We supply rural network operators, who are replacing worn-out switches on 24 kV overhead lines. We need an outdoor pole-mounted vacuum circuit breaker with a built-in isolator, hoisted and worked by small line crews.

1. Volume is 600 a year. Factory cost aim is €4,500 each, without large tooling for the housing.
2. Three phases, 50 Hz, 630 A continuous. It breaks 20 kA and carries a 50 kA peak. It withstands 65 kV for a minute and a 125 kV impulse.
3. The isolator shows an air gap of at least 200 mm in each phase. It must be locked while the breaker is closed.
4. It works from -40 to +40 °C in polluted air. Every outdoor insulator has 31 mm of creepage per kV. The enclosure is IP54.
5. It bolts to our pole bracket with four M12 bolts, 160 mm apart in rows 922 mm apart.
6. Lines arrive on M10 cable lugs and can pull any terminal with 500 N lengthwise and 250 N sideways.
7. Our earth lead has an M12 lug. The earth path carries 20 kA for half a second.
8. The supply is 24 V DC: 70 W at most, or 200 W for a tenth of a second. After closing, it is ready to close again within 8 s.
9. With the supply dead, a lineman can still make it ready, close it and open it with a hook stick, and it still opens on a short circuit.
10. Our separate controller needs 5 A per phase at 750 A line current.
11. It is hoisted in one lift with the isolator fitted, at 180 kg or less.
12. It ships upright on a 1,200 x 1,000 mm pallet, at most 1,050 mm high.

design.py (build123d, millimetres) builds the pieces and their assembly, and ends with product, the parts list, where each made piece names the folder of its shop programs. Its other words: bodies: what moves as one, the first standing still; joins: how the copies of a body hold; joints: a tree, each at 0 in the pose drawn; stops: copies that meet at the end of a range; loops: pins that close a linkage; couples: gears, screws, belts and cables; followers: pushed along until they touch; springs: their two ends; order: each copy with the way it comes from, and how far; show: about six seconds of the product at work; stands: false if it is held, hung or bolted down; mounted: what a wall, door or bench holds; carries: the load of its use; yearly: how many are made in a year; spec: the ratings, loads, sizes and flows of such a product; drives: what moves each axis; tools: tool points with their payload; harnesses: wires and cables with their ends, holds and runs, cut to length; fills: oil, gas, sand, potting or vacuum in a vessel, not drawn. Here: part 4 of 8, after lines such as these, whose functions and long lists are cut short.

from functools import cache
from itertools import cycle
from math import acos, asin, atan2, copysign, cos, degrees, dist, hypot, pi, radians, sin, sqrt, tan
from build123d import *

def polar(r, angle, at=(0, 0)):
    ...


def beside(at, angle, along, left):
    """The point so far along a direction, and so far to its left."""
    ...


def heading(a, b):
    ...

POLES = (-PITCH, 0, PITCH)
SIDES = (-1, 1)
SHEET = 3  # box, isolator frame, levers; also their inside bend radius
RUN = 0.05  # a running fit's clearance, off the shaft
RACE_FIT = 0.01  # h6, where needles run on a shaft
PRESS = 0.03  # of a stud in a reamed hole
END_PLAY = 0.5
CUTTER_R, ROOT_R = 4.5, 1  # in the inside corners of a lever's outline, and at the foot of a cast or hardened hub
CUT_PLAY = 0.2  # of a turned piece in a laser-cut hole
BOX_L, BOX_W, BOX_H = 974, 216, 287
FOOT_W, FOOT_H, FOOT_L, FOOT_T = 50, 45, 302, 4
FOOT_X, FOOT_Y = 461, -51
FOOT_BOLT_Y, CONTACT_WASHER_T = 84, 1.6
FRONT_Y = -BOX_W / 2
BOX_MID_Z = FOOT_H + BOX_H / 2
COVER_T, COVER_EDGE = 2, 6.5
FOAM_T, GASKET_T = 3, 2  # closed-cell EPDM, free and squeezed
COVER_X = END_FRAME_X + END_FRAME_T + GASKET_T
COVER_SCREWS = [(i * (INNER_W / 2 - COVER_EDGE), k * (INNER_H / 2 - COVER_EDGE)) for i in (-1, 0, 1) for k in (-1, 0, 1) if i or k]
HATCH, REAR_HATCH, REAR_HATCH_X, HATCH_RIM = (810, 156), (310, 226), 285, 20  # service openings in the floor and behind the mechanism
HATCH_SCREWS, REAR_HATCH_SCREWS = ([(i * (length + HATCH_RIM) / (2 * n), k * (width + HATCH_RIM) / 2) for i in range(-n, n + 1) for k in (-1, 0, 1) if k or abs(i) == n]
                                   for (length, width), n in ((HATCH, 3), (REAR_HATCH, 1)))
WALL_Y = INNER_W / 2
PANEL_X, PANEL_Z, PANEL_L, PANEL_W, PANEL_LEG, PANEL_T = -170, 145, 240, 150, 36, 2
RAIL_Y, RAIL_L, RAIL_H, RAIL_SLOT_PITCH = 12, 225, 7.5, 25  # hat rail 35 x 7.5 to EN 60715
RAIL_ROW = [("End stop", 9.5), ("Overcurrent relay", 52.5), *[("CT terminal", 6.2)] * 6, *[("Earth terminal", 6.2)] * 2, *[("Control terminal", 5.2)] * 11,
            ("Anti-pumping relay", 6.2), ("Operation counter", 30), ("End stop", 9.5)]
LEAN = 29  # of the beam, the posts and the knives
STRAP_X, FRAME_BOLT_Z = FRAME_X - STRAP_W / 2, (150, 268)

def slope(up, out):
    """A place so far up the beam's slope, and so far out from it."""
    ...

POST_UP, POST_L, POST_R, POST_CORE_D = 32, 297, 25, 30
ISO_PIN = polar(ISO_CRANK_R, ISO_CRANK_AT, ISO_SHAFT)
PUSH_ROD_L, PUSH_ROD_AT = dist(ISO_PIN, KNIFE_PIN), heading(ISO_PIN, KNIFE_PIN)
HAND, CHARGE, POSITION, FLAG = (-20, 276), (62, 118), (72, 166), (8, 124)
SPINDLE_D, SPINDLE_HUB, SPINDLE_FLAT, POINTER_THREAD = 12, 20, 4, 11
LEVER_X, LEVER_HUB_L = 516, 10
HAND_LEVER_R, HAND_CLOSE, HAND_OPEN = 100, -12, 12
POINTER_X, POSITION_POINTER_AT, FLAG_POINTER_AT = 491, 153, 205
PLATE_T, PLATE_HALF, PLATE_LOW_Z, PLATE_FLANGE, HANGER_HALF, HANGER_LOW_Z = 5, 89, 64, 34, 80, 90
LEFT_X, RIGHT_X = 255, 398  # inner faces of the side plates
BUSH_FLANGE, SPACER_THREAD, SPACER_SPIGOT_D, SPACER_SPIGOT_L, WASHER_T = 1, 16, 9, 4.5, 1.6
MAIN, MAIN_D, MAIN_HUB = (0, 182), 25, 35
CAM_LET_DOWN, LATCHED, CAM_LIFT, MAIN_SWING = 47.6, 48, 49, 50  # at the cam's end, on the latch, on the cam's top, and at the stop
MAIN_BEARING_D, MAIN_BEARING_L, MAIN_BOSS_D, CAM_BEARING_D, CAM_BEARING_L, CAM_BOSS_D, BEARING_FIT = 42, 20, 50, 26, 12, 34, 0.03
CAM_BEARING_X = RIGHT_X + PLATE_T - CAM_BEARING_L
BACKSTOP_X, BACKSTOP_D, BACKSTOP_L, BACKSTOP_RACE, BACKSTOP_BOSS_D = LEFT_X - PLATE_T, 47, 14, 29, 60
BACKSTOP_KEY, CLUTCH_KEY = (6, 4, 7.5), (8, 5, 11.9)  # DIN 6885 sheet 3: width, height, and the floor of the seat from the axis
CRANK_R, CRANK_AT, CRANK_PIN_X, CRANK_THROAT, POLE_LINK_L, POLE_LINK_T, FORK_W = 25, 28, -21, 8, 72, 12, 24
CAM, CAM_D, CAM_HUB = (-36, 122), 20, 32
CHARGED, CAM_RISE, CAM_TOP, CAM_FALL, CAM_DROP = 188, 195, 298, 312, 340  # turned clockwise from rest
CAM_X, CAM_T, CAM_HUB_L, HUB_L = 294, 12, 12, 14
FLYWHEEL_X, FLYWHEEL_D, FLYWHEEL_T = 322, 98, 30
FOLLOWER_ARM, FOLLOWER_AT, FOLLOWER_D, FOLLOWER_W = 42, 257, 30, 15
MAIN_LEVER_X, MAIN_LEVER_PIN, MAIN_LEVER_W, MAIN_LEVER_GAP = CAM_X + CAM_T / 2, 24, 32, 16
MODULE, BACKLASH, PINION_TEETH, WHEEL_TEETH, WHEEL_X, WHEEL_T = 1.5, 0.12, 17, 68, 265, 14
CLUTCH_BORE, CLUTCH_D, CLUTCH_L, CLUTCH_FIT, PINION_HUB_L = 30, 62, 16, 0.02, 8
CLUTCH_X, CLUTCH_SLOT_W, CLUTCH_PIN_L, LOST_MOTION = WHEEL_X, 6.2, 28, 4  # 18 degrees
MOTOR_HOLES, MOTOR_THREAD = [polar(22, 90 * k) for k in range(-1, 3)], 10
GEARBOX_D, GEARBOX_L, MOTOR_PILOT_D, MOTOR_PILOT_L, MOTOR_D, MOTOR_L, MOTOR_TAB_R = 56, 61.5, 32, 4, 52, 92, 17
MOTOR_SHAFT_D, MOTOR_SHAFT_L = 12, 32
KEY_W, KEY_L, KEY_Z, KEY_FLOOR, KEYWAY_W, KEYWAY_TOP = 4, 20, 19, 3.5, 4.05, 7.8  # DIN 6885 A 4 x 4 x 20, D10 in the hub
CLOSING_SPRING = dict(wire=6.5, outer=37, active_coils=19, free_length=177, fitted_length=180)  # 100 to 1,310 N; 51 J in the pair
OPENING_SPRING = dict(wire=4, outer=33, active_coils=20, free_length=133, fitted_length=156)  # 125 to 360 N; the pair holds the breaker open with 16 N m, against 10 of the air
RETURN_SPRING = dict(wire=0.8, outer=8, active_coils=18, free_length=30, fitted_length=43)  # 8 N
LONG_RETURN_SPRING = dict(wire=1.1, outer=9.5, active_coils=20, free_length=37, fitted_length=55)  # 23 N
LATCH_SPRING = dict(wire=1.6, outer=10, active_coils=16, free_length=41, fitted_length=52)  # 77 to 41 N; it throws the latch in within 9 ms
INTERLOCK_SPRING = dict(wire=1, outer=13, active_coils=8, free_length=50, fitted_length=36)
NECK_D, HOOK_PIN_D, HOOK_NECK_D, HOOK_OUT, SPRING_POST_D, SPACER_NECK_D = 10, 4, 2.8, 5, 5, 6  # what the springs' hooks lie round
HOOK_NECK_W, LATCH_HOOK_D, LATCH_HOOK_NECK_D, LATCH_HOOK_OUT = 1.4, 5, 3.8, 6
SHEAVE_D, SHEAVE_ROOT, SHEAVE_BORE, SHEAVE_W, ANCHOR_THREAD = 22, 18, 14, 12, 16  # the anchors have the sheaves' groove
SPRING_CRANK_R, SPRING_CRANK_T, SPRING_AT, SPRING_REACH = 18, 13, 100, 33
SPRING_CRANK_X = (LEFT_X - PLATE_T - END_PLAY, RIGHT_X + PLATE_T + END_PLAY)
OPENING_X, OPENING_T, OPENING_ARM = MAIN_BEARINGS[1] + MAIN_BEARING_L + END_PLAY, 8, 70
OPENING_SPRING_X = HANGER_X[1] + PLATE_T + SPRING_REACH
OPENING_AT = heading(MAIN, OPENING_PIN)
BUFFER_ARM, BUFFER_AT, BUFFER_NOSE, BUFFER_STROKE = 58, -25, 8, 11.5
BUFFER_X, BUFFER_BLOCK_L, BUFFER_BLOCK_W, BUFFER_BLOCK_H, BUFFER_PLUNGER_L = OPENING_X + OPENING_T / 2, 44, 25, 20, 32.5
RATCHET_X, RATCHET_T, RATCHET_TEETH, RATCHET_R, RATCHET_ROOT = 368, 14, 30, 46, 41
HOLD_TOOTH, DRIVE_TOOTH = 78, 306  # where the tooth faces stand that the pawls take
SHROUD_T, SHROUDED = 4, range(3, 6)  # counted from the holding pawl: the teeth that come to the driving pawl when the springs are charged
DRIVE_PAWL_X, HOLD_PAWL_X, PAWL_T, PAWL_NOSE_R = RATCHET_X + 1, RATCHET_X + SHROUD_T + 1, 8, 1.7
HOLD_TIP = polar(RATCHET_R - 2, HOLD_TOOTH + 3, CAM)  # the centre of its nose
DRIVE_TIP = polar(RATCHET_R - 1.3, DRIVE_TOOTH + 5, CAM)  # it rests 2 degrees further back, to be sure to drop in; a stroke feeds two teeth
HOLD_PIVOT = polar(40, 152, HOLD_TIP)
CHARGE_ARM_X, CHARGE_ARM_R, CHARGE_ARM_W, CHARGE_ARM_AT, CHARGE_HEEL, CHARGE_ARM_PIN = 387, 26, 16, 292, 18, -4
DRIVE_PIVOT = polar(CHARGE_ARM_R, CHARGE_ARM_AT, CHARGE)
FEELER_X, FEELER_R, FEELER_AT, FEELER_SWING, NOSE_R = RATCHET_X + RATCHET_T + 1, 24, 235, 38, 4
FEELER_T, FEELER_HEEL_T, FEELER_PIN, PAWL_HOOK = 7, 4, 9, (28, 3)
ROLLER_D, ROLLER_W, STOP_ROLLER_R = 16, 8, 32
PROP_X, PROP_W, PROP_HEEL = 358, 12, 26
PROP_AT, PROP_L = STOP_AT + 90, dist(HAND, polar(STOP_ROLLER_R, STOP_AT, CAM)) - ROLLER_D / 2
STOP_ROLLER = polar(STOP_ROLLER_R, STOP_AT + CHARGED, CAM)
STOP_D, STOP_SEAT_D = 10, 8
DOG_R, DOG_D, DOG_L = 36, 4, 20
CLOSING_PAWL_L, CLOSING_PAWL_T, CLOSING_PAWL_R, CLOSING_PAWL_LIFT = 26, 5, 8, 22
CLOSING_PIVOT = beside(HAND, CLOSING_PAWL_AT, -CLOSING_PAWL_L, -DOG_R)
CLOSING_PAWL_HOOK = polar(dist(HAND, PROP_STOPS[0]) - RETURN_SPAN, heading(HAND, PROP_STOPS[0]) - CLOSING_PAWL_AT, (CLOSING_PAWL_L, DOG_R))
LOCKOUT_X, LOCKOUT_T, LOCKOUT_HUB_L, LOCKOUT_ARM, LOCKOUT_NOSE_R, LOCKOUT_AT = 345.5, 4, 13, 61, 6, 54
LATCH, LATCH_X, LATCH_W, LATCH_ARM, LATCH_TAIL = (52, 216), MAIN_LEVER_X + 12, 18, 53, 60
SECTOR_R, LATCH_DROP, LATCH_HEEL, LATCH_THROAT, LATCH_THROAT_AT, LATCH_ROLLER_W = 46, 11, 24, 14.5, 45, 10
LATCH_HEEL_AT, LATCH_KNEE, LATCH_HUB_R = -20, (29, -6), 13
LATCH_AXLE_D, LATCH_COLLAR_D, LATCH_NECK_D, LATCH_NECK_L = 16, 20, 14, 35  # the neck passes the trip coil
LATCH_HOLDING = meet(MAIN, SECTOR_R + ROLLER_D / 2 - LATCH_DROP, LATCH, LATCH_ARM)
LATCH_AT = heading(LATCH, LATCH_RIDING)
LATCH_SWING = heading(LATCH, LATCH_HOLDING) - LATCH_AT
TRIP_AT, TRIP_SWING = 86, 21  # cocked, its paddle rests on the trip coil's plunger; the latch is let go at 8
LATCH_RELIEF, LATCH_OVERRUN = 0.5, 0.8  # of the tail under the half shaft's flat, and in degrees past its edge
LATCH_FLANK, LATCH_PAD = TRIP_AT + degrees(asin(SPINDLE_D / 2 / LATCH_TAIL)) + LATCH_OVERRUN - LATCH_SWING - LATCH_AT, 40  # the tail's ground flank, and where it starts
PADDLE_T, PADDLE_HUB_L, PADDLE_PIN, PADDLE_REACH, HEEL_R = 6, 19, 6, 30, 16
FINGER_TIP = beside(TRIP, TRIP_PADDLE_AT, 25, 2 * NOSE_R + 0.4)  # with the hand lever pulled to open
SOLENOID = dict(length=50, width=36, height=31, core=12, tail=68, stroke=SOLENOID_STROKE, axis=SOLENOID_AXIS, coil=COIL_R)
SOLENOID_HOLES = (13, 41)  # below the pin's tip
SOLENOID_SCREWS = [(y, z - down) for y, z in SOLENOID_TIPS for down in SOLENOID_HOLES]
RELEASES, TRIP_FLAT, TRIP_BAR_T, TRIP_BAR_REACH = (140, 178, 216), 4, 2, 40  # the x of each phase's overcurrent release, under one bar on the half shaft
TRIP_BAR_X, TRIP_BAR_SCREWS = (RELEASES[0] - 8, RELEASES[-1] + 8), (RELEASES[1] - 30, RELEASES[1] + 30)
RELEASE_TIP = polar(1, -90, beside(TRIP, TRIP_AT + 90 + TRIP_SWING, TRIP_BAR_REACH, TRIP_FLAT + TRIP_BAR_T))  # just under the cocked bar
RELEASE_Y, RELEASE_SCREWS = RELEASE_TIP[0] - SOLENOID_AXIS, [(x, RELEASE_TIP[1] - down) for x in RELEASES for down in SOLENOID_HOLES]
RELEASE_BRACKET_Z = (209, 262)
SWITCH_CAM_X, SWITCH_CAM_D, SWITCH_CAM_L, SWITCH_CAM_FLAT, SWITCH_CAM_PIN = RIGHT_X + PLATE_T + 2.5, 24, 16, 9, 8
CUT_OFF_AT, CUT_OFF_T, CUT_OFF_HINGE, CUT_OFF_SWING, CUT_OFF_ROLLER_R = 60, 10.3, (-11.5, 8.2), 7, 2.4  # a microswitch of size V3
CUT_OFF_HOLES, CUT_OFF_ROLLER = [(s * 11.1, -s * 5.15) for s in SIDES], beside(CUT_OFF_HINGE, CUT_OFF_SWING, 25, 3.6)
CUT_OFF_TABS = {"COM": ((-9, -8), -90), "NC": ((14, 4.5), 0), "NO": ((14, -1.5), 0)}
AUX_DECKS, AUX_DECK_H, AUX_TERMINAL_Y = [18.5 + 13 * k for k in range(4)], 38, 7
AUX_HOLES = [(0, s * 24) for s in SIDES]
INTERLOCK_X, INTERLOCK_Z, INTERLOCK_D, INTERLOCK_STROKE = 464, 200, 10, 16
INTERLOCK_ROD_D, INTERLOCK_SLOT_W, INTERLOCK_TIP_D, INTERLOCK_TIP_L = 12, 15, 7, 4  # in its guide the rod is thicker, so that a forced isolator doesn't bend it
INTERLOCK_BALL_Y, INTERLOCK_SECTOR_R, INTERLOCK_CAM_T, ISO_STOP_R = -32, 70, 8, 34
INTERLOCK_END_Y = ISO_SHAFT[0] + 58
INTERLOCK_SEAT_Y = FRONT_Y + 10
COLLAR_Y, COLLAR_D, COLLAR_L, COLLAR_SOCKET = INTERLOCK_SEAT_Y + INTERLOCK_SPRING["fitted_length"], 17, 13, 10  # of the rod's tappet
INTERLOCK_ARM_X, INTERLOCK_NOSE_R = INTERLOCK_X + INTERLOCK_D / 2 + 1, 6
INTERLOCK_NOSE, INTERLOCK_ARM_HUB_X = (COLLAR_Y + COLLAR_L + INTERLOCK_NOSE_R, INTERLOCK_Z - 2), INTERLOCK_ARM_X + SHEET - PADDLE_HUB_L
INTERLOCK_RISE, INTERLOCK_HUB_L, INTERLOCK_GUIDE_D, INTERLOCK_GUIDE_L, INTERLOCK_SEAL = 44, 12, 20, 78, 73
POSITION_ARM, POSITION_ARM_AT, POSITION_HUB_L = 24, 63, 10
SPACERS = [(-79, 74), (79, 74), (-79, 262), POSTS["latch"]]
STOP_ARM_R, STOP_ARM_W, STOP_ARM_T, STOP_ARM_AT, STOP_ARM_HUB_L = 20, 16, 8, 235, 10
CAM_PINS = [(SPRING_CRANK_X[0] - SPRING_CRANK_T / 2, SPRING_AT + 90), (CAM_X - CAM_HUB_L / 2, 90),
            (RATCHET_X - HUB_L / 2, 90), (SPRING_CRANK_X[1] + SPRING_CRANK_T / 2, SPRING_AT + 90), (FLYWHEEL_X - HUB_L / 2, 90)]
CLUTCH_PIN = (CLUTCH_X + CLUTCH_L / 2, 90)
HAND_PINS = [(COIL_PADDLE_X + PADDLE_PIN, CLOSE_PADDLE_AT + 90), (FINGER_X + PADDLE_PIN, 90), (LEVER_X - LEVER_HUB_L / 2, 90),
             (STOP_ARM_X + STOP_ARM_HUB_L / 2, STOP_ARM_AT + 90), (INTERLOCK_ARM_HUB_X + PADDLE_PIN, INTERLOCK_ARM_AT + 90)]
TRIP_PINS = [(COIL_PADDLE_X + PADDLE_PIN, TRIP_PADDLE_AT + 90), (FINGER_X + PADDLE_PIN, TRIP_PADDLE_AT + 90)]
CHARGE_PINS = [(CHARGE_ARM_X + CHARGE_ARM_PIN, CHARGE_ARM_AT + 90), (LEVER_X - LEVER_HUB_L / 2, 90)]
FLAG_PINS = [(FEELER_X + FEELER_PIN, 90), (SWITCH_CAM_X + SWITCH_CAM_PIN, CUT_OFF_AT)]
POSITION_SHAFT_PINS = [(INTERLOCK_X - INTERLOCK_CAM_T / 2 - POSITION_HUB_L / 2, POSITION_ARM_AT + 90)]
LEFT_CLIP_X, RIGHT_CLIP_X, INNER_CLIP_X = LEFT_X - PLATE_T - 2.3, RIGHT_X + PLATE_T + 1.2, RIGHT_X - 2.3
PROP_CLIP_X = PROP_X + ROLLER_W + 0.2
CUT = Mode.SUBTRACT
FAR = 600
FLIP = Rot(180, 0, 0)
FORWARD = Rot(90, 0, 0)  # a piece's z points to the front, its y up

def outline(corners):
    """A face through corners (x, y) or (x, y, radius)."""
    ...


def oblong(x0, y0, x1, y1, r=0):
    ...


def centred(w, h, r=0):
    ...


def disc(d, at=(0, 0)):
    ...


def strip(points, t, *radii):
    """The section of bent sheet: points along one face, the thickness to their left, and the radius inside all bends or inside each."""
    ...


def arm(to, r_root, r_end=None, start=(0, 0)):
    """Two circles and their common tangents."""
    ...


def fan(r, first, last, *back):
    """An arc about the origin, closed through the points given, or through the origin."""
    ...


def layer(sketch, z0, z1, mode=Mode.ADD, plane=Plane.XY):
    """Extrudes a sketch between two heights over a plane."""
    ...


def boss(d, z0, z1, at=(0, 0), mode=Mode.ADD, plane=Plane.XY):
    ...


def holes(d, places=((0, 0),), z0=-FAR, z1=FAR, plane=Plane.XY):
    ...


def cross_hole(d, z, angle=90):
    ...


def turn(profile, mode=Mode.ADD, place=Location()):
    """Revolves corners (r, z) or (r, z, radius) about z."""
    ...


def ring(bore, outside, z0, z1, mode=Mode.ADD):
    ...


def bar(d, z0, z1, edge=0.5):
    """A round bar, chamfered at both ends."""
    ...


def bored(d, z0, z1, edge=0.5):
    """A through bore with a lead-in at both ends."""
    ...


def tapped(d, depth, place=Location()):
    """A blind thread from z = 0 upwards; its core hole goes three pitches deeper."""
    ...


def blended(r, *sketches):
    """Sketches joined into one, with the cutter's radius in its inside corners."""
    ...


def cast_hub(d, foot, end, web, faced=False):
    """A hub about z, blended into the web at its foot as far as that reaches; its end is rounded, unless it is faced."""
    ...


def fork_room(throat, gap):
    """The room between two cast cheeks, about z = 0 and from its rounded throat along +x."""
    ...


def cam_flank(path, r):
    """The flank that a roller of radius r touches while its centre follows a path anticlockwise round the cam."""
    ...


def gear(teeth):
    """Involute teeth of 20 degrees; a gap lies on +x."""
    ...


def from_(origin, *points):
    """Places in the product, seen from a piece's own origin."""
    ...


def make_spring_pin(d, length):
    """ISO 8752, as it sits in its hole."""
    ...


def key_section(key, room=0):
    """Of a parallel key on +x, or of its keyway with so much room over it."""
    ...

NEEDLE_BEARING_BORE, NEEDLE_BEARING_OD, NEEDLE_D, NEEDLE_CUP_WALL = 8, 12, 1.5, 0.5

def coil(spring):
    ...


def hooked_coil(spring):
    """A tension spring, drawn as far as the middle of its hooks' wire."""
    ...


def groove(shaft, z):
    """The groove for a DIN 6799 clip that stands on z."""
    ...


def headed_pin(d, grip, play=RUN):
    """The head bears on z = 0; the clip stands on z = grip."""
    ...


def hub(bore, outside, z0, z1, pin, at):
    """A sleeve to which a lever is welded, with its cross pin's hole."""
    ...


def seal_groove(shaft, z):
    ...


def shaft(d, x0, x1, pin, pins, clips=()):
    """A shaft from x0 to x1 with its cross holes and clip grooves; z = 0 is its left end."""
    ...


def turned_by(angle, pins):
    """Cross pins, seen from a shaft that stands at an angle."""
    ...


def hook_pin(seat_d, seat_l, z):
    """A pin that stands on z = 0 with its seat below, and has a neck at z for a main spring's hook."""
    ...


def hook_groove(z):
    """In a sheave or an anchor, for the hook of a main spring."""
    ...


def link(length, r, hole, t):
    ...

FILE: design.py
SECTOR_TURN, SECTOR_FROM, SECTOR_TO = -LATCHED - FOLLOWER_AT, 75, 150  # the latch roller's track, as it stands when closed


def main_lever_casting(stock=0):
    half, gap = MAIN_LEVER_W / 2, MAIN_LEVER_GAP / 2
    face = LATCH_HOLDING[0] - MAIN[0] - ROLLER_D / 2 + stock  # upright when closed, so that the load presses the latch out
    sector, step = (Rot(0, 0, SECTOR_TURN) * part for part in (
        fan(SECTOR_R + stock, degrees(acos(face / (SECTOR_R + stock))), SECTOR_TO, polar(SECTOR_R - 2, SECTOR_TO), (-14, -6), (face, 0)),
        fan(SECTOR_R - LATCH_DROP + stock, SECTOR_FROM, 120)))
    fork = arm((FOLLOWER_ARM, 0), MAIN_HUB / 2, 11)
    cheek = blended(CUTTER_R, fork, sector, step)
    with BuildPart() as casting:
        layer(fork, -half, gap)
        layer(cheek, gap, half)
        cast_hub(MAIN_HUB, gap, 0, cheek, faced=True)
        cast_hub(MAIN_HUB, half, MAIN_LEVER_PIN + 8 + stock, cheek, faced=True)
        add(fork_room(CRANK_THROAT, MAIN_LEVER_GAP), mode=CUT)
        holes(MAIN_D - 2 * stock)
    return casting.part


def make_main_lever():
    """A fork along +x for the cam follower; one cheek goes on as the sector, with a step into which the latch drops."""
    with BuildPart() as lever:
        add(main_lever_casting())
        holes(10, [(FOLLOWER_ARM, 0)])
        cross_hole(8, MAIN_LEVER_PIN, 0)
    return lever.part


def make_follower_pin():
    return headed_pin(10, MAIN_LEVER_W + END_PLAY)


def lockout_cam_casting(stock=0):
    web = blended(CUTTER_R, disc(MAIN_HUB), arm((LOCKOUT_ARM, 0), 9, LOCKOUT_NOSE_R, (0, 8)))
    with BuildPart() as casting:
        layer(web, 0, LOCKOUT_T + stock)
        cast_hub(MAIN_HUB, 0, -LOCKOUT_HUB_L, web)
        holes(MAIN_D - 2 * stock)
    return casting.part


def make_lockout_cam():
    """Its nose holds the closing pawl up while the breaker is closed; its arm is set aside to let the pole link's pin pass."""
    with BuildPart() as cam:
        add(lockout_cam_casting())
        cross_hole(8, -LOCKOUT_HUB_L / 2)
    return cam.part


def make_opening_hub():
    return hub(MAIN_D, MAIN_HUB, 0, OPENING_T + HUB_L, 8, OPENING_T + HUB_L / 2)


def make_opening_lever():
    """One arm for the opening spring, one for the buffer and the stop."""
    pin = polar(OPENING_ARM, OPENING_AT)
    with BuildPart() as lever:
        layer(blended(CUTTER_R, arm(pin, MAIN_HUB / 2 + 8, 12), arm(polar(BUFFER_ARM, BUFFER_AT), BUFFER_NOSE)), 0, OPENING_T)
        holes(MAIN_HUB + CUT_PLAY)
        holes(NECK_D, [pin])
    return lever.part


def make_lever_pin():
    with BuildPart() as pin:
        hook_pin(NECK_D + PRESS, OPENING_T, OPENING_SPRING_X - OPENING_X - OPENING_T)
    return pin.part

def make_opening_spring():
    return hooked_coil(OPENING_SPRING)


def interlock_cam_casting(stock=0):
    pin = polar(POSITION_ARM, POSITION_ARM_AT)
    path = [beside((0, 0), -INTERLOCK_RISE * k / 12, INTERLOCK_BALL_Y - INTERLOCK_STROKE * sin(pi * k / 24) ** 2, INTERLOCK_Z - MAIN[1]) for k in range(12, -1, -1)]
    flank = cam_flank(path, INTERLOCK_D / 2)
    high, low = heading((0, 0), flank[0]), heading((0, 0), flank[-1])
    dwell = [polar(hypot(*flank[0]), high - a) for a in (12, 6, 0)]
    base = [polar(hypot(*flank[-1]), low + a) for a in (0, 8, 16)]
    with BuildPart() as casting:
        with BuildSketch(mode=Mode.PRIVATE) as lobe:
            with BuildLine():
                ThreePointArc(*dwell)
                Spline(*flank)
                ThreePointArc(*base)
                Polyline(base[2], (0, 0), polar(8, heading(pin, dwell[0]) - degrees(acos(8 / dist(pin, dwell[0]))), pin), dwell[0])
            make_face()
        web = blended(CUTTER_R, lobe.face(), arm(pin, MAIN_HUB / 2, 8))
        layer(web, 0, INTERLOCK_CAM_T + stock)
        cast_hub(MAIN_HUB, 0, -INTERLOCK_HUB_L, web)
        holes(MAIN_D - 2 * stock)
    return casting.part


def make_interlock_cam():
    """Keeps the interlock rod in the sector for as long as the contacts touch; its arm works the position shaft."""
    with BuildPart() as cam:
        add(interlock_cam_casting())
        holes(8, [polar(POSITION_ARM, POSITION_ARM_AT)])
        cross_hole(8, -INTERLOCK_HUB_L / 2, 0)
    return cam.part


def make_interlock_rod():
    """From its end in the tappet towards the isolator; a neck passes the spring, and the tip is tapered to find the sector's slot."""
    neck, r, start = (INTERLOCK_D - RUN) / 2, (INTERLOCK_ROD_D - RUN) / 2, COLLAR_Y + COLLAR_SOCKET
    shoulder, length = start - FRONT_Y + 4, start - INTERLOCK_END_Y
    with BuildPart() as rod:
        turn([(0, 0), (neck - 0.5, 0), (neck, 0.5), (neck, shoulder), (r, shoulder + 1), (r, length - INTERLOCK_TIP_L), (INTERLOCK_TIP_D / 2, length), (0, length)])
        cross_hole(4, COLLAR_SOCKET / 2)
    return rod.part


def make_interlock_tappet():
    """Pinned on the rod: the cam pushes its ball end, the interlock arm its collar."""
    r, tip = (INTERLOCK_D - RUN) / 2, INTERLOCK_BALL_Y - COLLAR_Y + (INTERLOCK_D - RUN) / 2
    with BuildPart() as tappet:
        bar(COLLAR_D, 0, COLLAR_L, 0.3)
        turn([(0, COLLAR_L), (r, COLLAR_L), (r, tip, r), (0, tip)])
        boss(r, tip - 0.05, tip, mode=CUT)  # the pip is faced off
        holes(INTERLOCK_D, z1=COLLAR_SOCKET)
        cross_hole(4, COLLAR_SOCKET / 2)
    return tappet.part


def make_interlock_arm():
    """On the hand shaft. A closing order, by lever or coil, must first push the rod into the sector; with the knives part way it ends there, the prop untouched."""
    with BuildPart() as part:
        layer(arm((dist(HAND, INTERLOCK_NOSE), 0), SPINDLE_HUB / 2 + 5, INTERLOCK_NOSE_R), 0, SHEET)
        holes(SPINDLE_HUB + CUT_PLAY)
    return part.part


def make_interlock_guide():
    """Welded through the box's front, which is z = 0; an O-ring seals the rod, and its nose leads the isolator's frame on."""
    r, lead = INTERLOCK_GUIDE_D / 2, 1.5
    with BuildPart() as guide:
        bar(16.1, FRONT_Y - INTERLOCK_SEAT_Y, 1)
        turn([(0, 0), (r, 0), (r, INTERLOCK_GUIDE_L - lead), (r - lead, INTERLOCK_GUIDE_L), (0, INTERLOCK_GUIDE_L)])
        holes(INTERLOCK_D + 0.4)  # leaves the rod's neck free
        holes(INTERLOCK_ROD_D, z0=2)
        seal_groove(INTERLOCK_ROD_D, INTERLOCK_SEAL)
    return guide.part


def make_interlock_spring():
    return coil(INTERLOCK_SPRING)


# ---------------------------------------------------------------- camshaft and charging
CAMSHAFT_X = SPRING_CRANK_X[0] - SPRING_CRANK_T
BACKSTOP_SEAT = (BACKSTOP_X - CAMSHAFT_X, BACKSTOP_X + BACKSTOP_L - CAMSHAFT_X)


def make_camshaft():
    """The seat of the backstop's key lies on +y."""
    (width, _, floor), (start, end) = BACKSTOP_KEY, BACKSTOP_SEAT
    with BuildPart() as part:
        add(shaft(CAM_D - RACE_FIT, CAMSHAFT_X, SPRING_CRANK_X[1] + SPRING_CRANK_T, 6, [*CAM_PINS, CLUTCH_PIN]))
        layer(arm((0, end), width / 2, start=(0, start)), -CAM_D, -floor, CUT, Plane.XZ)
    return part.part


def make_clutch_sleeve():
    """Keyed in the sprag clutch, it drives the camshaft by a solid pin in two slots; the clutch's ring keeps that pin in the middle.

    Past dead centre the springs draw the pin ahead, and the motor runs down without pressing on the prop.
    """
    with BuildPart() as sleeve:
        bar(CLUTCH_BORE + CLUTCH_FIT, 0, CLUTCH_L)
        holes(CAM_D + RUN)
        layer(key_section(CLUTCH_KEY), 0, CLUTCH_L, CUT)
        for s in SIDES:
            layer(arm((s * LOST_MOTION, CLUTCH_L / 2), CLUTCH_SLOT_W / 2, start=(0, CLUTCH_L / 2)), 0, -s * CLUTCH_BORE, CUT, Plane.XZ)
    return sleeve.part


def cam_hub(length=HUB_L):
    """A hub below z = 0, blended into the face on which it stands."""
    r = CAM_HUB / 2
    turn([(0, -length), (r, -length), (r, 0, ROOT_R), (r + ROOT_R + 0.1, 0), (r, 1), (0, 1)])


def harmonic_flank(first, last, start, end, steps, stock):
    """Between two angles of the camshaft it turns the main shaft from start to end."""
    path = []
    for k in range(steps + 1):
        (centre,) = from_(CAM, polar(FOLLOWER_ARM, FOLLOWER_AT + start + (end - start) * sin(pi * k / (2 * steps)) ** 2, MAIN))
        path.append(beside((0, 0), first + (last - first) * k / steps, *centre))
    return cam_flank(path, FOLLOWER_D / 2 - stock)


def closing_cam_casting(stock=0):
    flank, ramp = harmonic_flank(CAM_RISE, CAM_TOP, 0, CAM_LIFT, 40, stock), harmonic_flank(CAM_FALL, CAM_DROP, CAM_LIFT, CAM_LET_DOWN, 12, stock)
    low, high, top, drop = hypot(*flank[0]), hypot(*flank[-1]), heading((0, 0), flank[-1]), heading((0, 0), ramp[-1])
    with BuildPart() as casting:
        with BuildSketch() as profile:
            with BuildLine():
                Spline(*flank)
                ThreePointArc(flank[-1], polar(high, top + (CAM_FALL - CAM_TOP) / 2), ramp[0])
                Spline(*ramp)
                Line(ramp[-1], polar(low, drop))
                ThreePointArc(polar(low, drop), polar(low, 120), flank[0])
            make_face()
            fillet([profile.vertices().sort_by_distance((*polar(r, drop), 0))[0] for r in (low, high)], CUTTER_R)
        extrude(amount=CAM_T + stock)
        cam_hub(CAM_HUB_L + stock)
        holes(CAM_D - 2 * stock)
    return casting.part


def make_closing_cam():
    """Lifts the follower, dwells while the latch drops in, lowers the main lever onto the latch, then runs clear."""
    with BuildPart() as cam:
        add(closing_cam_casting())
        cross_hole(6, -CAM_HUB_L / 2)
    return cam.part


def make_flywheel():
    """Slows the closing stroke to 0.75 m/s, and draws out the cam's dwell until latch and half shaft have caught."""
    with BuildPart() as wheel:
        bar(FLYWHEEL_D, 0, FLYWHEEL_T, 1)
        cam_hub()
        bored(CAM_D, -HUB_L, FLYWHEEL_T)
        cross_hole(6, -HUB_L / 2)
    return wheel.part


def spring_crank_casting(stock=0):
    with BuildPart() as casting:
        layer(arm((SPRING_CRANK_R, 0), CAM_HUB / 2, 10), -stock, SPRING_CRANK_T)
        fillet(casting.edges().group_by(Axis.Z)[-1], ROOT_R)
        holes(CAM_D - 2 * stock)
    return casting.part


def make_spring_crank():
    with BuildPart() as crank:
        add(spring_crank_casting())
        holes(NECK_D, [(SPRING_CRANK_R, 0)])
        cross_hole(6, SPRING_CRANK_T / 2)
    return crank.part


SHEAVE_Z = SPRING_REACH - END_PLAY - SPRING_CRANK_T - SHEAVE_W / 2


def make_crank_pin(stock=0):
    """Stands on its crank at z = 0; the sheave's needles run on it, behind a clip."""
    with BuildPart() as pin:
        bar(NECK_D + PRESS + 2 * stock, END_PLAY - SPRING_CRANK_T, 1)
        boss(16, 0, SHEAVE_Z - 0.1)
        bar(NECK_D - RACE_FIT + 2 * stock, 1, SHEAVE_Z + SHEAVE_W + 3)
        groove(NECK_D, SHEAVE_Z + SHEAVE_W + 0.2)
    return pin.part


def make_spring_sheave():
    """Carries a closing spring's hook, N6 for the HK1012, so that the crank pin turns in needles and not in the hook."""
    with BuildPart() as sheave:
        bar(SHEAVE_D, 0, SHEAVE_W, 0.3)
        hook_groove(SHEAVE_W / 2)
        holes(SHEAVE_BORE - CLUTCH_FIT)
    return sheave.part


def make_closing_spring():
    return hooked_coil(CLOSING_SPRING)


def tip_circle(teeth):
    return disc(MODULE * (teeth + 2))


def make_gear_wheel(rim=gear):
    """Its blank has the tip circle for a rim."""
    with BuildPart() as wheel:
        layer(rim(WHEEL_TEETH), 0, WHEEL_T)
        bored(CLUTCH_D - BEARING_FIT, 0, WHEEL_T)  # N6 for the sprag clutch CSK30 P: the camshaft overruns the motor as the springs discharge
    return wheel.part


def make_pinion(rim=gear):
    with BuildPart() as pinion:
        layer(rim(PINION_TEETH), 0, WHEEL_T + 2)
        boss(21, -PINION_HUB_L, 0)
        holes(MOTOR_SHAFT_D + 0.02)
        layer(oblong(0, -KEYWAY_W / 2, KEYWAY_TOP, KEYWAY_W / 2), -FAR, FAR, CUT)
        holes(4, [(0, -PINION_HUB_L / 2)], -12, 0, Plane.XZ)
    return pinion.part


FEELER_RIDING, FEELER_DROPPED = from_(CAM, *(polar(FEELER_R, FEELER_AT - swing, FLAG) for swing in (0, FEELER_SWING)))
FEELER_CAM_R = hypot(*FEELER_RIDING) - NOSE_R
RATCHET_L = CAM_BEARING_X - END_PLAY - RATCHET_X


def ratchet_blank():
    rim = RATCHET_R + 0.5
    with BuildPart() as blank:
        turn([(0, 0), (rim, 0), (rim, RATCHET_T), (FEELER_CAM_R, RATCHET_T, ROOT_R / 2), (FEELER_CAM_R, RATCHET_L), (0, RATCHET_L)])
        cam_hub()
        holes(CAM_D)
    return blank.part


def make_ratchet_wheel():
    """Ratchet, carrier of the stop roller, and the notched cam into which the feeler drops when the springs are charged.

    Then the driving pawl idles on a shroud beside three of the teeth, and the charging lever can't force the roller against the prop.
    """
    floor, notch = hypot(*FEELER_DROPPED) - NOSE_R, heading((0, 0), FEELER_DROPPED) + CHARGED
    teeth = [(*polar(r, HOLD_TOOTH + 360 * k / RATCHET_TEETH), edge) for k in range(RATCHET_TEETH) for r, edge in ((RATCHET_R, 0.3), (RATCHET_ROOT, PAWL_NOSE_R - 0.1))]
    with BuildPart() as wheel:
        layer(outline(teeth), 0, RATCHET_T)
        layer(outline([corner for n, corner in enumerate(teeth) if not (n % 2 and n // 2 in SHROUDED)]), 0, SHROUD_T)
        boss(2 * FEELER_CAM_R, RATCHET_T, RATCHET_L)
        layer(Rot(0, 0, notch) * outline([(floor, -10, CUTTER_R), (36, -17), (36, 40), (floor + 4, 30), (floor, 6, 6)]), RATCHET_T, RATCHET_L, CUT)
        fillet(wheel.faces().filter_by(Axis.Z).sort_by(Axis.Z)[-2].inner_wires()[0].edges(), ROOT_R / 2)
        cam_hub()
        holes(CAM_D)
        holes(8, from_(CAM, STOP_ROLLER), z1=RATCHET_T - 1)
        cross_hole(6, -HUB_L / 2)
    return wheel.part


def stud(shoulder, seat, seat_d=STOP_SEAT_D + PRESS, play=RUN):
    """Carries a pawl or a roller on z = 0 to 8, behind a clip; the far end is its seat."""
    with BuildPart() as part:
        bar(8 - play, -3, PAWL_T + 1)
        boss(12, PAWL_T + 0.1, PAWL_T + shoulder)
        bar(seat_d, PAWL_T + 1, PAWL_T + shoulder + seat)
        groove(8, -0.9)
    return part.part


def make_short_stud():
    return stud(CHARGE_ARM_X - DRIVE_PAWL_X - PAWL_T, 8)


def make_long_stud():
    return stud(RIGHT_X - HOLD_PAWL_X - PAWL_T, PLATE_T, STOP_D)


def make_roller_stud(stock=0):
    return stud(RATCHET_X - PROP_X - ROLLER_W, 8, STOP_SEAT_D + PRESS + 2 * stock, RACE_FIT - 2 * stock)


def pawl(length, hook):
    """The centre of its nose lies on +x, the ratchet on the -y side; the knee clears the next tooth."""
    knee = (length - 7, 8)
    limbs = [arm(knee, 8, 4), arm((length, 0), 4, PAWL_NOSE_R, start=knee), *([arm(hook, NOSE_R)] if hook[0] < 0 else [])]
    with BuildPart() as part:
        layer(blended(3, *limbs), 0, PAWL_T)
        holes(8)
        holes(HOOK_PIN_D, [hook])
    return part.part


def make_holding_pawl():
    return pawl(dist(HOLD_PIVOT, HOLD_TIP), (-HEEL_R, 0))


def make_driving_pawl():
    return pawl(dist(DRIVE_PIVOT, DRIVE_TIP), PAWL_HOOK)


def charging_arm_casting(stock=0):
    web = blended(CUTTER_R, disc(SPINDLE_HUB), arm((CHARGE_ARM_R, 0), CHARGE_ARM_W / 2), arm((-CHARGE_HEEL, 0), NOSE_R))
    with BuildPart() as casting:
        layer(web, 0, RIGHT_X - BUSH_FLANGE - END_PLAY - CHARGE_ARM_X + stock)
        cast_hub(SPINDLE_HUB, 0, -9, web)
    return casting.part


def make_charging_arm():
    with BuildPart() as part:
        add(charging_arm_casting())
        holes(HOOK_PIN_D, [(-CHARGE_HEEL, 0)])
        holes(SPINDLE_D)
        holes(8, [(CHARGE_ARM_R, 0)])
        cross_hole(4, CHARGE_ARM_PIN)
    return part.part


SPINDLE_X = LEFT_X - PLATE_T - 5


def make_charging_shaft():
    return shaft(SPINDLE_D - RUN, SPINDLE_X, LEVER_X + 16, 4, CHARGE_PINS, [RIGHT_CLIP_X])


def make_charger_gearbox():
    """The planetary stages of the charging motor; its front face is z = 0."""
    with BuildPart() as gearbox:
        bar(GEARBOX_D, -GEARBOX_L, 0, 0.4)
        for z in (-MOTOR_THREAD - 1, 2 - GEARBOX_L):  # joints of front cover, ring gear and motor flange
            ring(GEARBOX_D - 0.8, GEARBOX_D + 1, z, z + 0.5, CUT)
        boss(MOTOR_PILOT_D, 0, MOTOR_PILOT_L)
        holes(5, MOTOR_HOLES, -MOTOR_THREAD)
        holes(MOTOR_SHAFT_D + 0.2, z0=-MOTOR_THREAD)
    return gearbox.part


def make_charger_motor():
    end = -GEARBOX_L - MOTOR_L
    with BuildPart() as motor:
        turn([(0, end), (MOTOR_D / 2, end, 1.5), (MOTOR_D / 2, -GEARBOX_L), (0, -GEARBOX_L)])
        boss(16, end - 2, end)  # rear bearing
        for s in SIDES:  # tabs 4.8 x 0.5
            layer(Pos(s * MOTOR_TAB_R, 0) * centred(0.5, 4.8), end - 6, end)
    return motor.part


def make_motor_key():
    straight = (KEY_L - KEY_W) / 2
    with BuildPart() as key:
        layer(arm((0, KEY_Z + straight), KEY_W / 2, start=(0, KEY_Z - straight)), KEY_FLOOR, KEY_FLOOR + KEY_W, plane=Plane.YZ)
    return key.part


def make_charger_shaft():
    with BuildPart() as output:
        bar(MOTOR_SHAFT_D, -MOTOR_THREAD, MOTOR_SHAFT_L, 0.4)
        add(make_motor_key(), mode=CUT)
    return output.part


# ---------------------------------------------------------------- latches, releases and indicators


def make_roller(width=LATCH_ROLLER_W):
    """On needles, in a seat N6, so that friction can't hold the latch in."""
    with BuildPart() as roller:
        bar(ROLLER_D, 0, width, 0.3)
        holes(NEEDLE_BEARING_OD - CLUTCH_FIT)
    return roller.part


def make_stop_roller():
    return make_roller(ROLLER_W)


def make_prop(stock=0):
    """Swings freely on the hand shaft and holds the charged camshaft by its stop roller; its square end is cut with stock for grinding."""
    leg = oblong(0, -PROP_W / 2, PROP_L + stock, PROP_W / 2)
    with BuildPart() as prop:
        layer(blended(2, leg, disc(SPINDLE_HUB + 2), arm((0, -PROP_HEEL), NOSE_R)), 0, ROLLER_W)
        holes(HOOK_PIN_D, [(0, -PROP_HEEL)])
        holes(DOG_D, [(DOG_R, 0)])
        holes(SPINDLE_D)
    return prop.part


def make_closing_pawl():
    """Lies on the prop's pin and pulls it in line with its own pivot; the lockout cam runs under the shoe behind its hook."""
    face, hand = CLOSING_PAWL_L + DOG_D / 2, (CLOSING_PAWL_L, DOG_R)
    with BuildPart() as part:
        layer(outline([(0, 6), (face, 6), (face, -2.5, 0.5), (39, -2.5, 15), (58, 22, 2), (53, 26, 2), (42, 13, 8), (8, 13, 12), (-4, 6.5)]), 0, CLOSING_PAWL_T)
        layer(oblong(0, 0, face, 7) & disc(2 * DOG_R - DOG_D, hand), 0, CLOSING_PAWL_T)
        boss(2 * CLOSING_PAWL_R, 0, CLOSING_PAWL_T)
        holes(8)
        holes(HOOK_PIN_D, [CLOSING_PAWL_HOOK])
    return part.part


LATCH_TAIL_R, LATCH_TAIL_BACK = hypot(LATCH_TAIL, SPINDLE_D / 2), LATCH_FLANK + 18


def latch_casting(stock=0, grinding=0):
    """Both sides and the tail's end have stock for milling; the tail's flank has more, for grinding."""
    flank, heel, over = LATCH_FLANK, polar(LATCH_HEEL, LATCH_HEEL_AT - LATCH_AT), stock + grinding
    root = [polar(LATCH_PAD, flank + 14), polar(9, flank + 90), polar(7, flank - 90), *(beside((0, 0), flank, LATCH_PAD + 5 * rise, -rise) for rise in (-0.5, over))]
    catch = beside((0, 0), flank, LATCH_TAIL - LATCH_RELIEF + stock, -over)  # from here the tail's end rises, and holds the half shaft aside
    tail = fan(LATCH_TAIL_R + stock, flank + LATCH_SWING - LATCH_OVERRUN, LATCH_TAIL_BACK, *root, catch)
    with BuildPart() as casting:
        layer(blended(CUTTER_R, arm(LATCH_KNEE, LATCH_HUB_R, 7), arm((LATCH_ARM, 0), 7, start=LATCH_KNEE), tail, arm(heel, LATCH_HOOK_D)), -LATCH_W / 2 - stock, LATCH_W / 2 + stock)
        add(latch_fork(), mode=CUT)
    return casting.part


def latch_fork():
    return Rot(0, 0, LATCH_THROAT_AT) * fork_room(LATCH_THROAT, LATCH_ROLLER_W + 2 * END_PLAY)


def make_latch(stock=0):
    """Its roller, in the fork along +x, holds the main lever for as long as its tail rests on the half shaft; that flank has stock for grinding."""
    with BuildPart() as latch:
        add(latch_casting(grinding=stock))
        holes(LATCH_HOOK_D, [polar(LATCH_HEEL, LATCH_HEEL_AT - LATCH_AT)])
        holes(LATCH_AXLE_D)
        holes(8, [(LATCH_ARM, 0)])
    return latch.part


def make_latch_pin(stock=0):
    return headed_pin(8, LATCH_W + 0.2, RACE_FIT - 2 * stock)


TRIP_SHAFT_X, TRIP_NOTCH = TRIP_BAR_X[0], [LATCH_X + s * (LATCH_W / 2 + 1) for s in SIDES]


def make_trip_shaft():
    """On its -x side it is cut to a half round where the latch's tail passes, and has a flat for the trip bar."""
    with BuildPart() as part:
        add(shaft(SPINDLE_D - RUN, TRIP_SHAFT_X, RIGHT_X + PLATE_T + 2, 4, turned_by(TRIP_AT, TRIP_PINS), [LEFT_CLIP_X]))
        for floor, ends in ((0, TRIP_NOTCH), (TRIP_FLAT, TRIP_BAR_X)):
            layer(oblong(-10, -10, -floor, 10), *(x - TRIP_SHAFT_X for x in ends), CUT)
        for x in TRIP_BAR_SCREWS:
            cross_hole(4, x - TRIP_SHAFT_X, 0)
    return part.part


def make_trip_bar():
    """Any one of the three overcurrent releases lifts it, and so turns the half shaft; x runs along that shaft."""
    with BuildPart() as part:
        layer(oblong(TRIP_BAR_X[0], -SPINDLE_D / 2, TRIP_BAR_X[1] - END_PLAY, TRIP_BAR_REACH + 4, 2), 0, TRIP_BAR_T)
        holes(4.5, [(x, 0) for x in TRIP_BAR_SCREWS])
    return part.part


def make_release_bracket():
    """An angle under two of the left plate's screws; its long leg carries the overcurrent releases."""
    flange, foot = Plane.YZ.offset(LEFT_X - PLATE_T), (LEFT_X - PLATE_T, RELEASE_Y - SHEET)
    with BuildPart() as bracket:
        layer(strip([(RELEASES[0] - 18, foot[1]), foot, (foot[0], PLATE_HALF)], SHEET, SHEET), *RELEASE_BRACKET_Z)
        holes(4.5, RELEASE_SCREWS, plane=Plane.XZ)
        holes(6.6, [SPACERS[-1], LATCH], -SHEET, 0, flange)
        holes(9, SOLENOID_SCREWS[2:], -SHEET, 0, flange)
    return bracket.part


def make_hand_shaft():
    return shaft(SPINDLE_D - RUN, SPINDLE_X, LEVER_X + SHEET + 2, 4, HAND_PINS, [LEFT_CLIP_X, PROP_CLIP_X])


def stop_arm_casting(stock=0):
    web = blended(CUTTER_R, disc(SPINDLE_HUB), arm((STOP_ARM_R + 2, 0), STOP_ARM_W / 2))
    with BuildPart() as casting:
        layer(web, 0, STOP_ARM_T + stock)
        cast_hub(SPINDLE_HUB, 0, -STOP_ARM_HUB_L, web)
    return casting.part


def make_stop_arm():
    """Ends the hand lever's travel both ways, and keeps the hook stick's pull off finger, prop and half shaft."""
    with BuildPart() as part:
        add(stop_arm_casting())
        holes(SPINDLE_D)
        cross_hole(4, -STOP_ARM_HUB_L / 2)
    return part.part


def make_paddle_hub():
    return hub(SPINDLE_D, SPINDLE_HUB, 0, PADDLE_HUB_L, 4, PADDLE_PIN)


def paddle(*ends):
    """A flat lever that is welded on a paddle hub."""
    with BuildPart() as part:
        layer(blended(2, disc(SPINDLE_HUB + 8), *(arm(*end) for end in ends)), 0, PADDLE_T)
        holes(SPINDLE_HUB + CUT_PLAY)
    return part.part


def make_paddle():
    with BuildPart() as part:
        add(paddle(((PADDLE_REACH + 1, 0), NOSE_R), ((-HEEL_R, 0), NOSE_R)))
        holes(HOOK_PIN_D, [(s * HEEL_R, 0) for s in SIDES])
    return part.part


def make_release_finger():
    """Turned one way its finger lifts the trip paddle; the other way its pawl draws the prop aside."""
    (pivot,) = from_(HAND, CLOSING_PIVOT)
    tip = polar(dist(HAND, FINGER_TIP), heading(HAND, FINGER_TIP) - HAND_OPEN)
    knee = polar(14, 185, tip)  # clears the cocked paddle's end
    with BuildPart() as finger:
        add(paddle((knee, NOSE_R), (tip, NOSE_R, NOSE_R, knee), (pivot, CLOSING_PAWL_R)))
        holes(8, [pivot])
    return finger.part


def make_return_spring():
    return hooked_coil(RETURN_SPRING)


def make_latch_spring():
    return hooked_coil(LATCH_SPRING)


def make_long_return_spring():
    return hooked_coil(LONG_RETURN_SPRING)


def pointer_shaft(x0, pins, clips):
    """Two flats and an M5 screw hold the pointer."""
    end = POINTER_X + COVER_T - 0.2 - x0
    with BuildPart() as part:
        add(shaft(SPINDLE_D - RUN, x0, x0 + end, 4, pins, clips))
        for s in SIDES:
            layer(oblong(-7, s * SPINDLE_FLAT, 7, s * 7), POINTER_X - x0, end, CUT)
        tapped(5, POINTER_THREAD, Pos(0, 0, end) * FLIP)
    return part.part


AUX_DRIVE_X, AUX_FLAT_L = LEFT_X - PLATE_T - 12, 9


def make_position_shaft():
    with BuildPart() as part:
        add(pointer_shaft(AUX_DRIVE_X, turned_by(POSITION_POINTER_AT, POSITION_SHAFT_PINS), [INNER_CLIP_X, RIGHT_CLIP_X]))
        layer(oblong(SPINDLE_FLAT, -7, 7, 7), 0, AUX_FLAT_L, CUT)  # flat for the auxiliary switch
    return part.part


def make_flag_shaft():
    return pointer_shaft(FEELER_X, turned_by(FLAG_POINTER_AT, FLAG_PINS), [RIGHT_CLIP_X])


def feeler_casting(stock=0):
    with BuildPart() as casting:
        for limb, t in ((arm(polar(FEELER_R, FEELER_AT), 3, NOSE_R), FEELER_T), (arm((HEEL_R, 0), NOSE_R), FEELER_HEEL_T)):
            web = blended(CUTTER_R, disc(SPINDLE_HUB), limb)
            layer(web, 0, t)
            cast_hub(SPINDLE_HUB, t, RIGHT_X - BUSH_FLANGE - END_PLAY - FEELER_X + stock, web, faced=True)
    return casting.part


def make_feeler():
    with BuildPart() as feeler:
        add(feeler_casting())
        holes(HOOK_PIN_D, [(HEEL_R, 0)])
        holes(SPINDLE_D)
        cross_hole(4, FEELER_PIN)
    return feeler.part


def make_switch_cam():
    """On the flag shaft: the rollers of both cut-off switches lie on its flat, at -y, until the springs are charged."""
    with BuildPart() as cam:
        bar(SWITCH_CAM_D, 0, SWITCH_CAM_L)
        bored(SPINDLE_D, 0, SWITCH_CAM_L)
        layer(oblong(-20, -20, 20, -SWITCH_CAM_FLAT), 0, SWITCH_CAM_L, CUT)
        cross_hole(4, SWITCH_CAM_PIN, 0)
    return cam.part


def make_cut_off_switch():
    """Microswitch V3 with 4.8 tabs; it lies on z = 0."""
    with BuildPart() as body:
        layer(centred(28, 16, 1), 0, CUT_OFF_T)
        for z in (0, CUT_OFF_T - 2.4):
            boss(3, z, z + 2.4, CUT_OFF_HINGE)
        holes(1.6, [CUT_OFF_HINGE], 1, CUT_OFF_T - 1)
        holes(3.1, CUT_OFF_HOLES)
        for at, angle in CUT_OFF_TABS.values():
            layer(Pos(*at) * Rot(0, 0, angle) * oblong(-1, -0.25, 8, 0.25), CUT_OFF_T / 2 - 2.4, CUT_OFF_T / 2 + 2.4)
    return body.part


def make_cut_off_lever():
    middle, blade = CUT_OFF_T / 2, Pos(*CUT_OFF_HINGE) * Rot(0, 0, CUT_OFF_SWING)
    with BuildPart() as lever:
        boss(1.4, 1.1, CUT_OFF_T - 1.1, CUT_OFF_HINGE)
        layer(blade * outline([(0, 0.4), (26.5, 0.4), (26.5, 4), (23.5, 4), (23.5, 0.9), (0, 0.9)]), middle - 2.2, middle + 2.2)
        boss(2 * CUT_OFF_ROLLER_R, middle - 1.6, middle + 1.6, CUT_OFF_ROLLER)
    return lever.part


def position_crank_casting(stock=0):
    web = arm((POSITION_ARM, 0), SPINDLE_HUB / 2, 8)
    with BuildPart() as casting:
        layer(web, 0, INTERLOCK_CAM_T + stock)
        cast_hub(SPINDLE_HUB, 0, -POSITION_HUB_L, web)
    return casting.part


def make_position_crank():
    with BuildPart() as crank:
        add(position_crank_casting())
        holes(SPINDLE_D)
        holes(8, [(POSITION_ARM, 0)])
        cross_hole(4, -POSITION_HUB_L / 2)
    return crank.part


def make_position_link():
    return link(dist(MAIN, POSITION), 8, 8.2, SHEET)


POSITION_GRIP = SHEET + INTERLOCK_CAM_T + 0.5


def make_position_pin():
    return headed_pin(8, POSITION_GRIP)

def make_solenoid(size=SOLENOID):
    """Its frame lies on z = 0; it pushes along +y, and the origin lies under the resting pin's tip."""
    axis, half, length = [(0, size["axis"])], size["width"] / 2, size["length"]
    with BuildPart() as frame:
        layer(oblong(-half, -length - 2, half, -2), 0, 3)
        for y in (-length - 2, -4):
            layer(oblong(-half, y, half, y + 2), 0, size["height"])
        boss(2 * size["coil"], 4, length, axis[0], plane=Plane.XZ)
        holes(4.2, axis, plane=Plane.XZ)
        holes(size["core"] + 0.2, axis, 17, FAR, Plane.XZ)
        holes(4, [(0, -y) for y in SOLENOID_HOLES], z1=3.2)
    return frame.part


def make_solenoid_plunger(size=SOLENOID):
    axis = (0, size["axis"])
    with BuildPart() as plunger:
        boss(4, 0, size["tail"], axis, plane=Plane.XZ)
        boss(8, 1.4, 2, axis, plane=Plane.XZ)
        boss(size["core"], 17 + size["stroke"], size["tail"], axis, plane=Plane.XZ)
    return plunger.part


def make_aux_switch():
    """Rotary auxiliary switch in four decks, each with a make contact on top and a break contact below; its flange is z = 0."""
    with BuildPart() as switch:
        layer(centred(32, 60, 4), -6, 0)
        layer(centred(26, 30, 3), -66, -6)
        for z in AUX_DECKS:
            layer(centred(32, AUX_DECK_H, 4), -z - 5.5, -z + 5.5)
            for side in SIDES:
                holes(4.5, [(s * AUX_TERMINAL_Y, -z) for s in SIDES], side * AUX_DECK_H / 2 - 5, side * AUX_DECK_H / 2 + 5, Plane.XZ)
        holes(18.2, z0=-20)
        holes(4, AUX_HOLES)
    return switch.part


def make_aux_rotor():
    with BuildPart() as rotor:
        boss(18, -20, -3.5)
        holes(SPINDLE_D, z0=-12)
        layer(oblong(4, -5, 7, 5), -12, -3.5)
    return rotor.part


def make_buffer():
    """Shock absorber M14 x 1.5, whose front is z = 0; the sleeve of its side-load adaptor guides the plunger, and keeps side forces off rod and seal."""
    with BuildPart() as body:
        boss(11, -69, 0)
        boss(14, -63.4, -3)
        bar(18, -12, 20)
        holes(5, z0=-24.1)
        holes(9.1, z0=0)
    return body.part


def make_buffer_rod():
    with BuildPart() as rod:
        boss(4.8, -9.6, 15.5)
        bar(9, 12.5, BUFFER_PLUNGER_L)
    return rod.part


# ---------------------------------------------------------------- places


def across(x, at, angle=0):
    """A piece sketched in y, z: its own z along +x, its own x at the angle given."""
    return Plane.YZ.offset(x).location * Pos(*at) * Rot(0, 0, angle)


def back(x, at, angle=0):
    """The same, with its own z along -x."""
    return across(x, at, angle) * FLIP


def outward(side, x, at):
    return across(x, at) if side > 0 else back(-x, at)


def toward(x, at, angle):
    """A piece whose own z lies in the y, z plane, at the angle given."""
    return Pos(x, *at) * Rot(angle - 90, 0, 0)


def hooked(spring, neck, x, pin, angle):
    """A tension spring, from the pin in its first hook at the angle given."""
    return toward(x, polar(-(neck + spring["wire"]) / 2, angle, pin), angle) * Rot(0, 0, 90)


def on_post(x, out):
    return toward(x, slope(POST_UP, out), LEAN + 90)


def on_push_rod(x, along):
    return toward(x, polar(along, PUSH_ROD_AT, ISO_PIN), PUSH_ROD_AT)


def cross_pins(at, pins, d, length):
    return [toward(x, polar(-length / 2, angle, at), angle) * make_spring_pin(d, length) for x, angle in pins]


def each(piece, places):
    return [place * piece for place in places]


def inside(x, z, out=0, side=1):
    """A piece that stands on the inside of the rear wall, or of the front wall with side -1."""
    return Pos(x, side * (WALL_Y - out), z) * Rot(side * 90, 0, 0)


def upright(side, y):
    """A plate in line with a side arm, sketched for the right one and turned round for the left."""
    return Pos(side * STRAP_X, y, 0) * Rot(0, 0, 90 - 90 * side) * FORWARD


def on_rail(name):
    """The x of each unit of that name in the row on the hat rail."""
    widths = [w for _, w in RAIL_ROW]
    return [PANEL_X + sum(widths[:k]) + (w - sum(widths)) / 2 for k, (unit, w) in enumerate(RAIL_ROW) if unit == name]


def railed(piece, name):
    return each(piece, [Pos(x, RAIL_Y, PANEL_Z - RAIL_H) * FLIP for x in on_rail(name)])


def release(x):
    """An overcurrent release stands upright on the rear face of its bracket."""
    return Plane((x, RELEASE_Y, RELEASE_TIP[1]), x_dir=(-1, 0, 0), z_dir=(0, 1, 0)).location


def per_pole(piece, y, z, turned=Location()):
    return each(piece, [Pos(x, y, z) * turned for x in POLES])


CONTROLS = (HAND, CHARGE, POSITION, FLAG)
END = (0, BOX_MID_Z)
REAR = toward(REAR_HATCH_X, (BOX_W / 2, BOX_MID_Z), 0)
COVER_SEATS = [outward(s, COVER_X, beside(END, 0, *at)) for s in SIDES for at in COVER_SCREWS]
HATCH_SEATS = [Pos(*at, FOOT_H - GASKET_T) * FLIP for at in HATCH_SCREWS]
REAR_HATCH_SEATS = [REAR * Pos(*at, GASKET_T) for at in REAR_HATCH_SCREWS]
FOOT_BOLTS = [(i * FOOT_X, k * FOOT_BOLT_Y) for i in SIDES for k in SIDES]
FRAME_BOLTS = [(s * STRAP_X, z) for s in SIDES for z in FRAME_BOLT_Z]
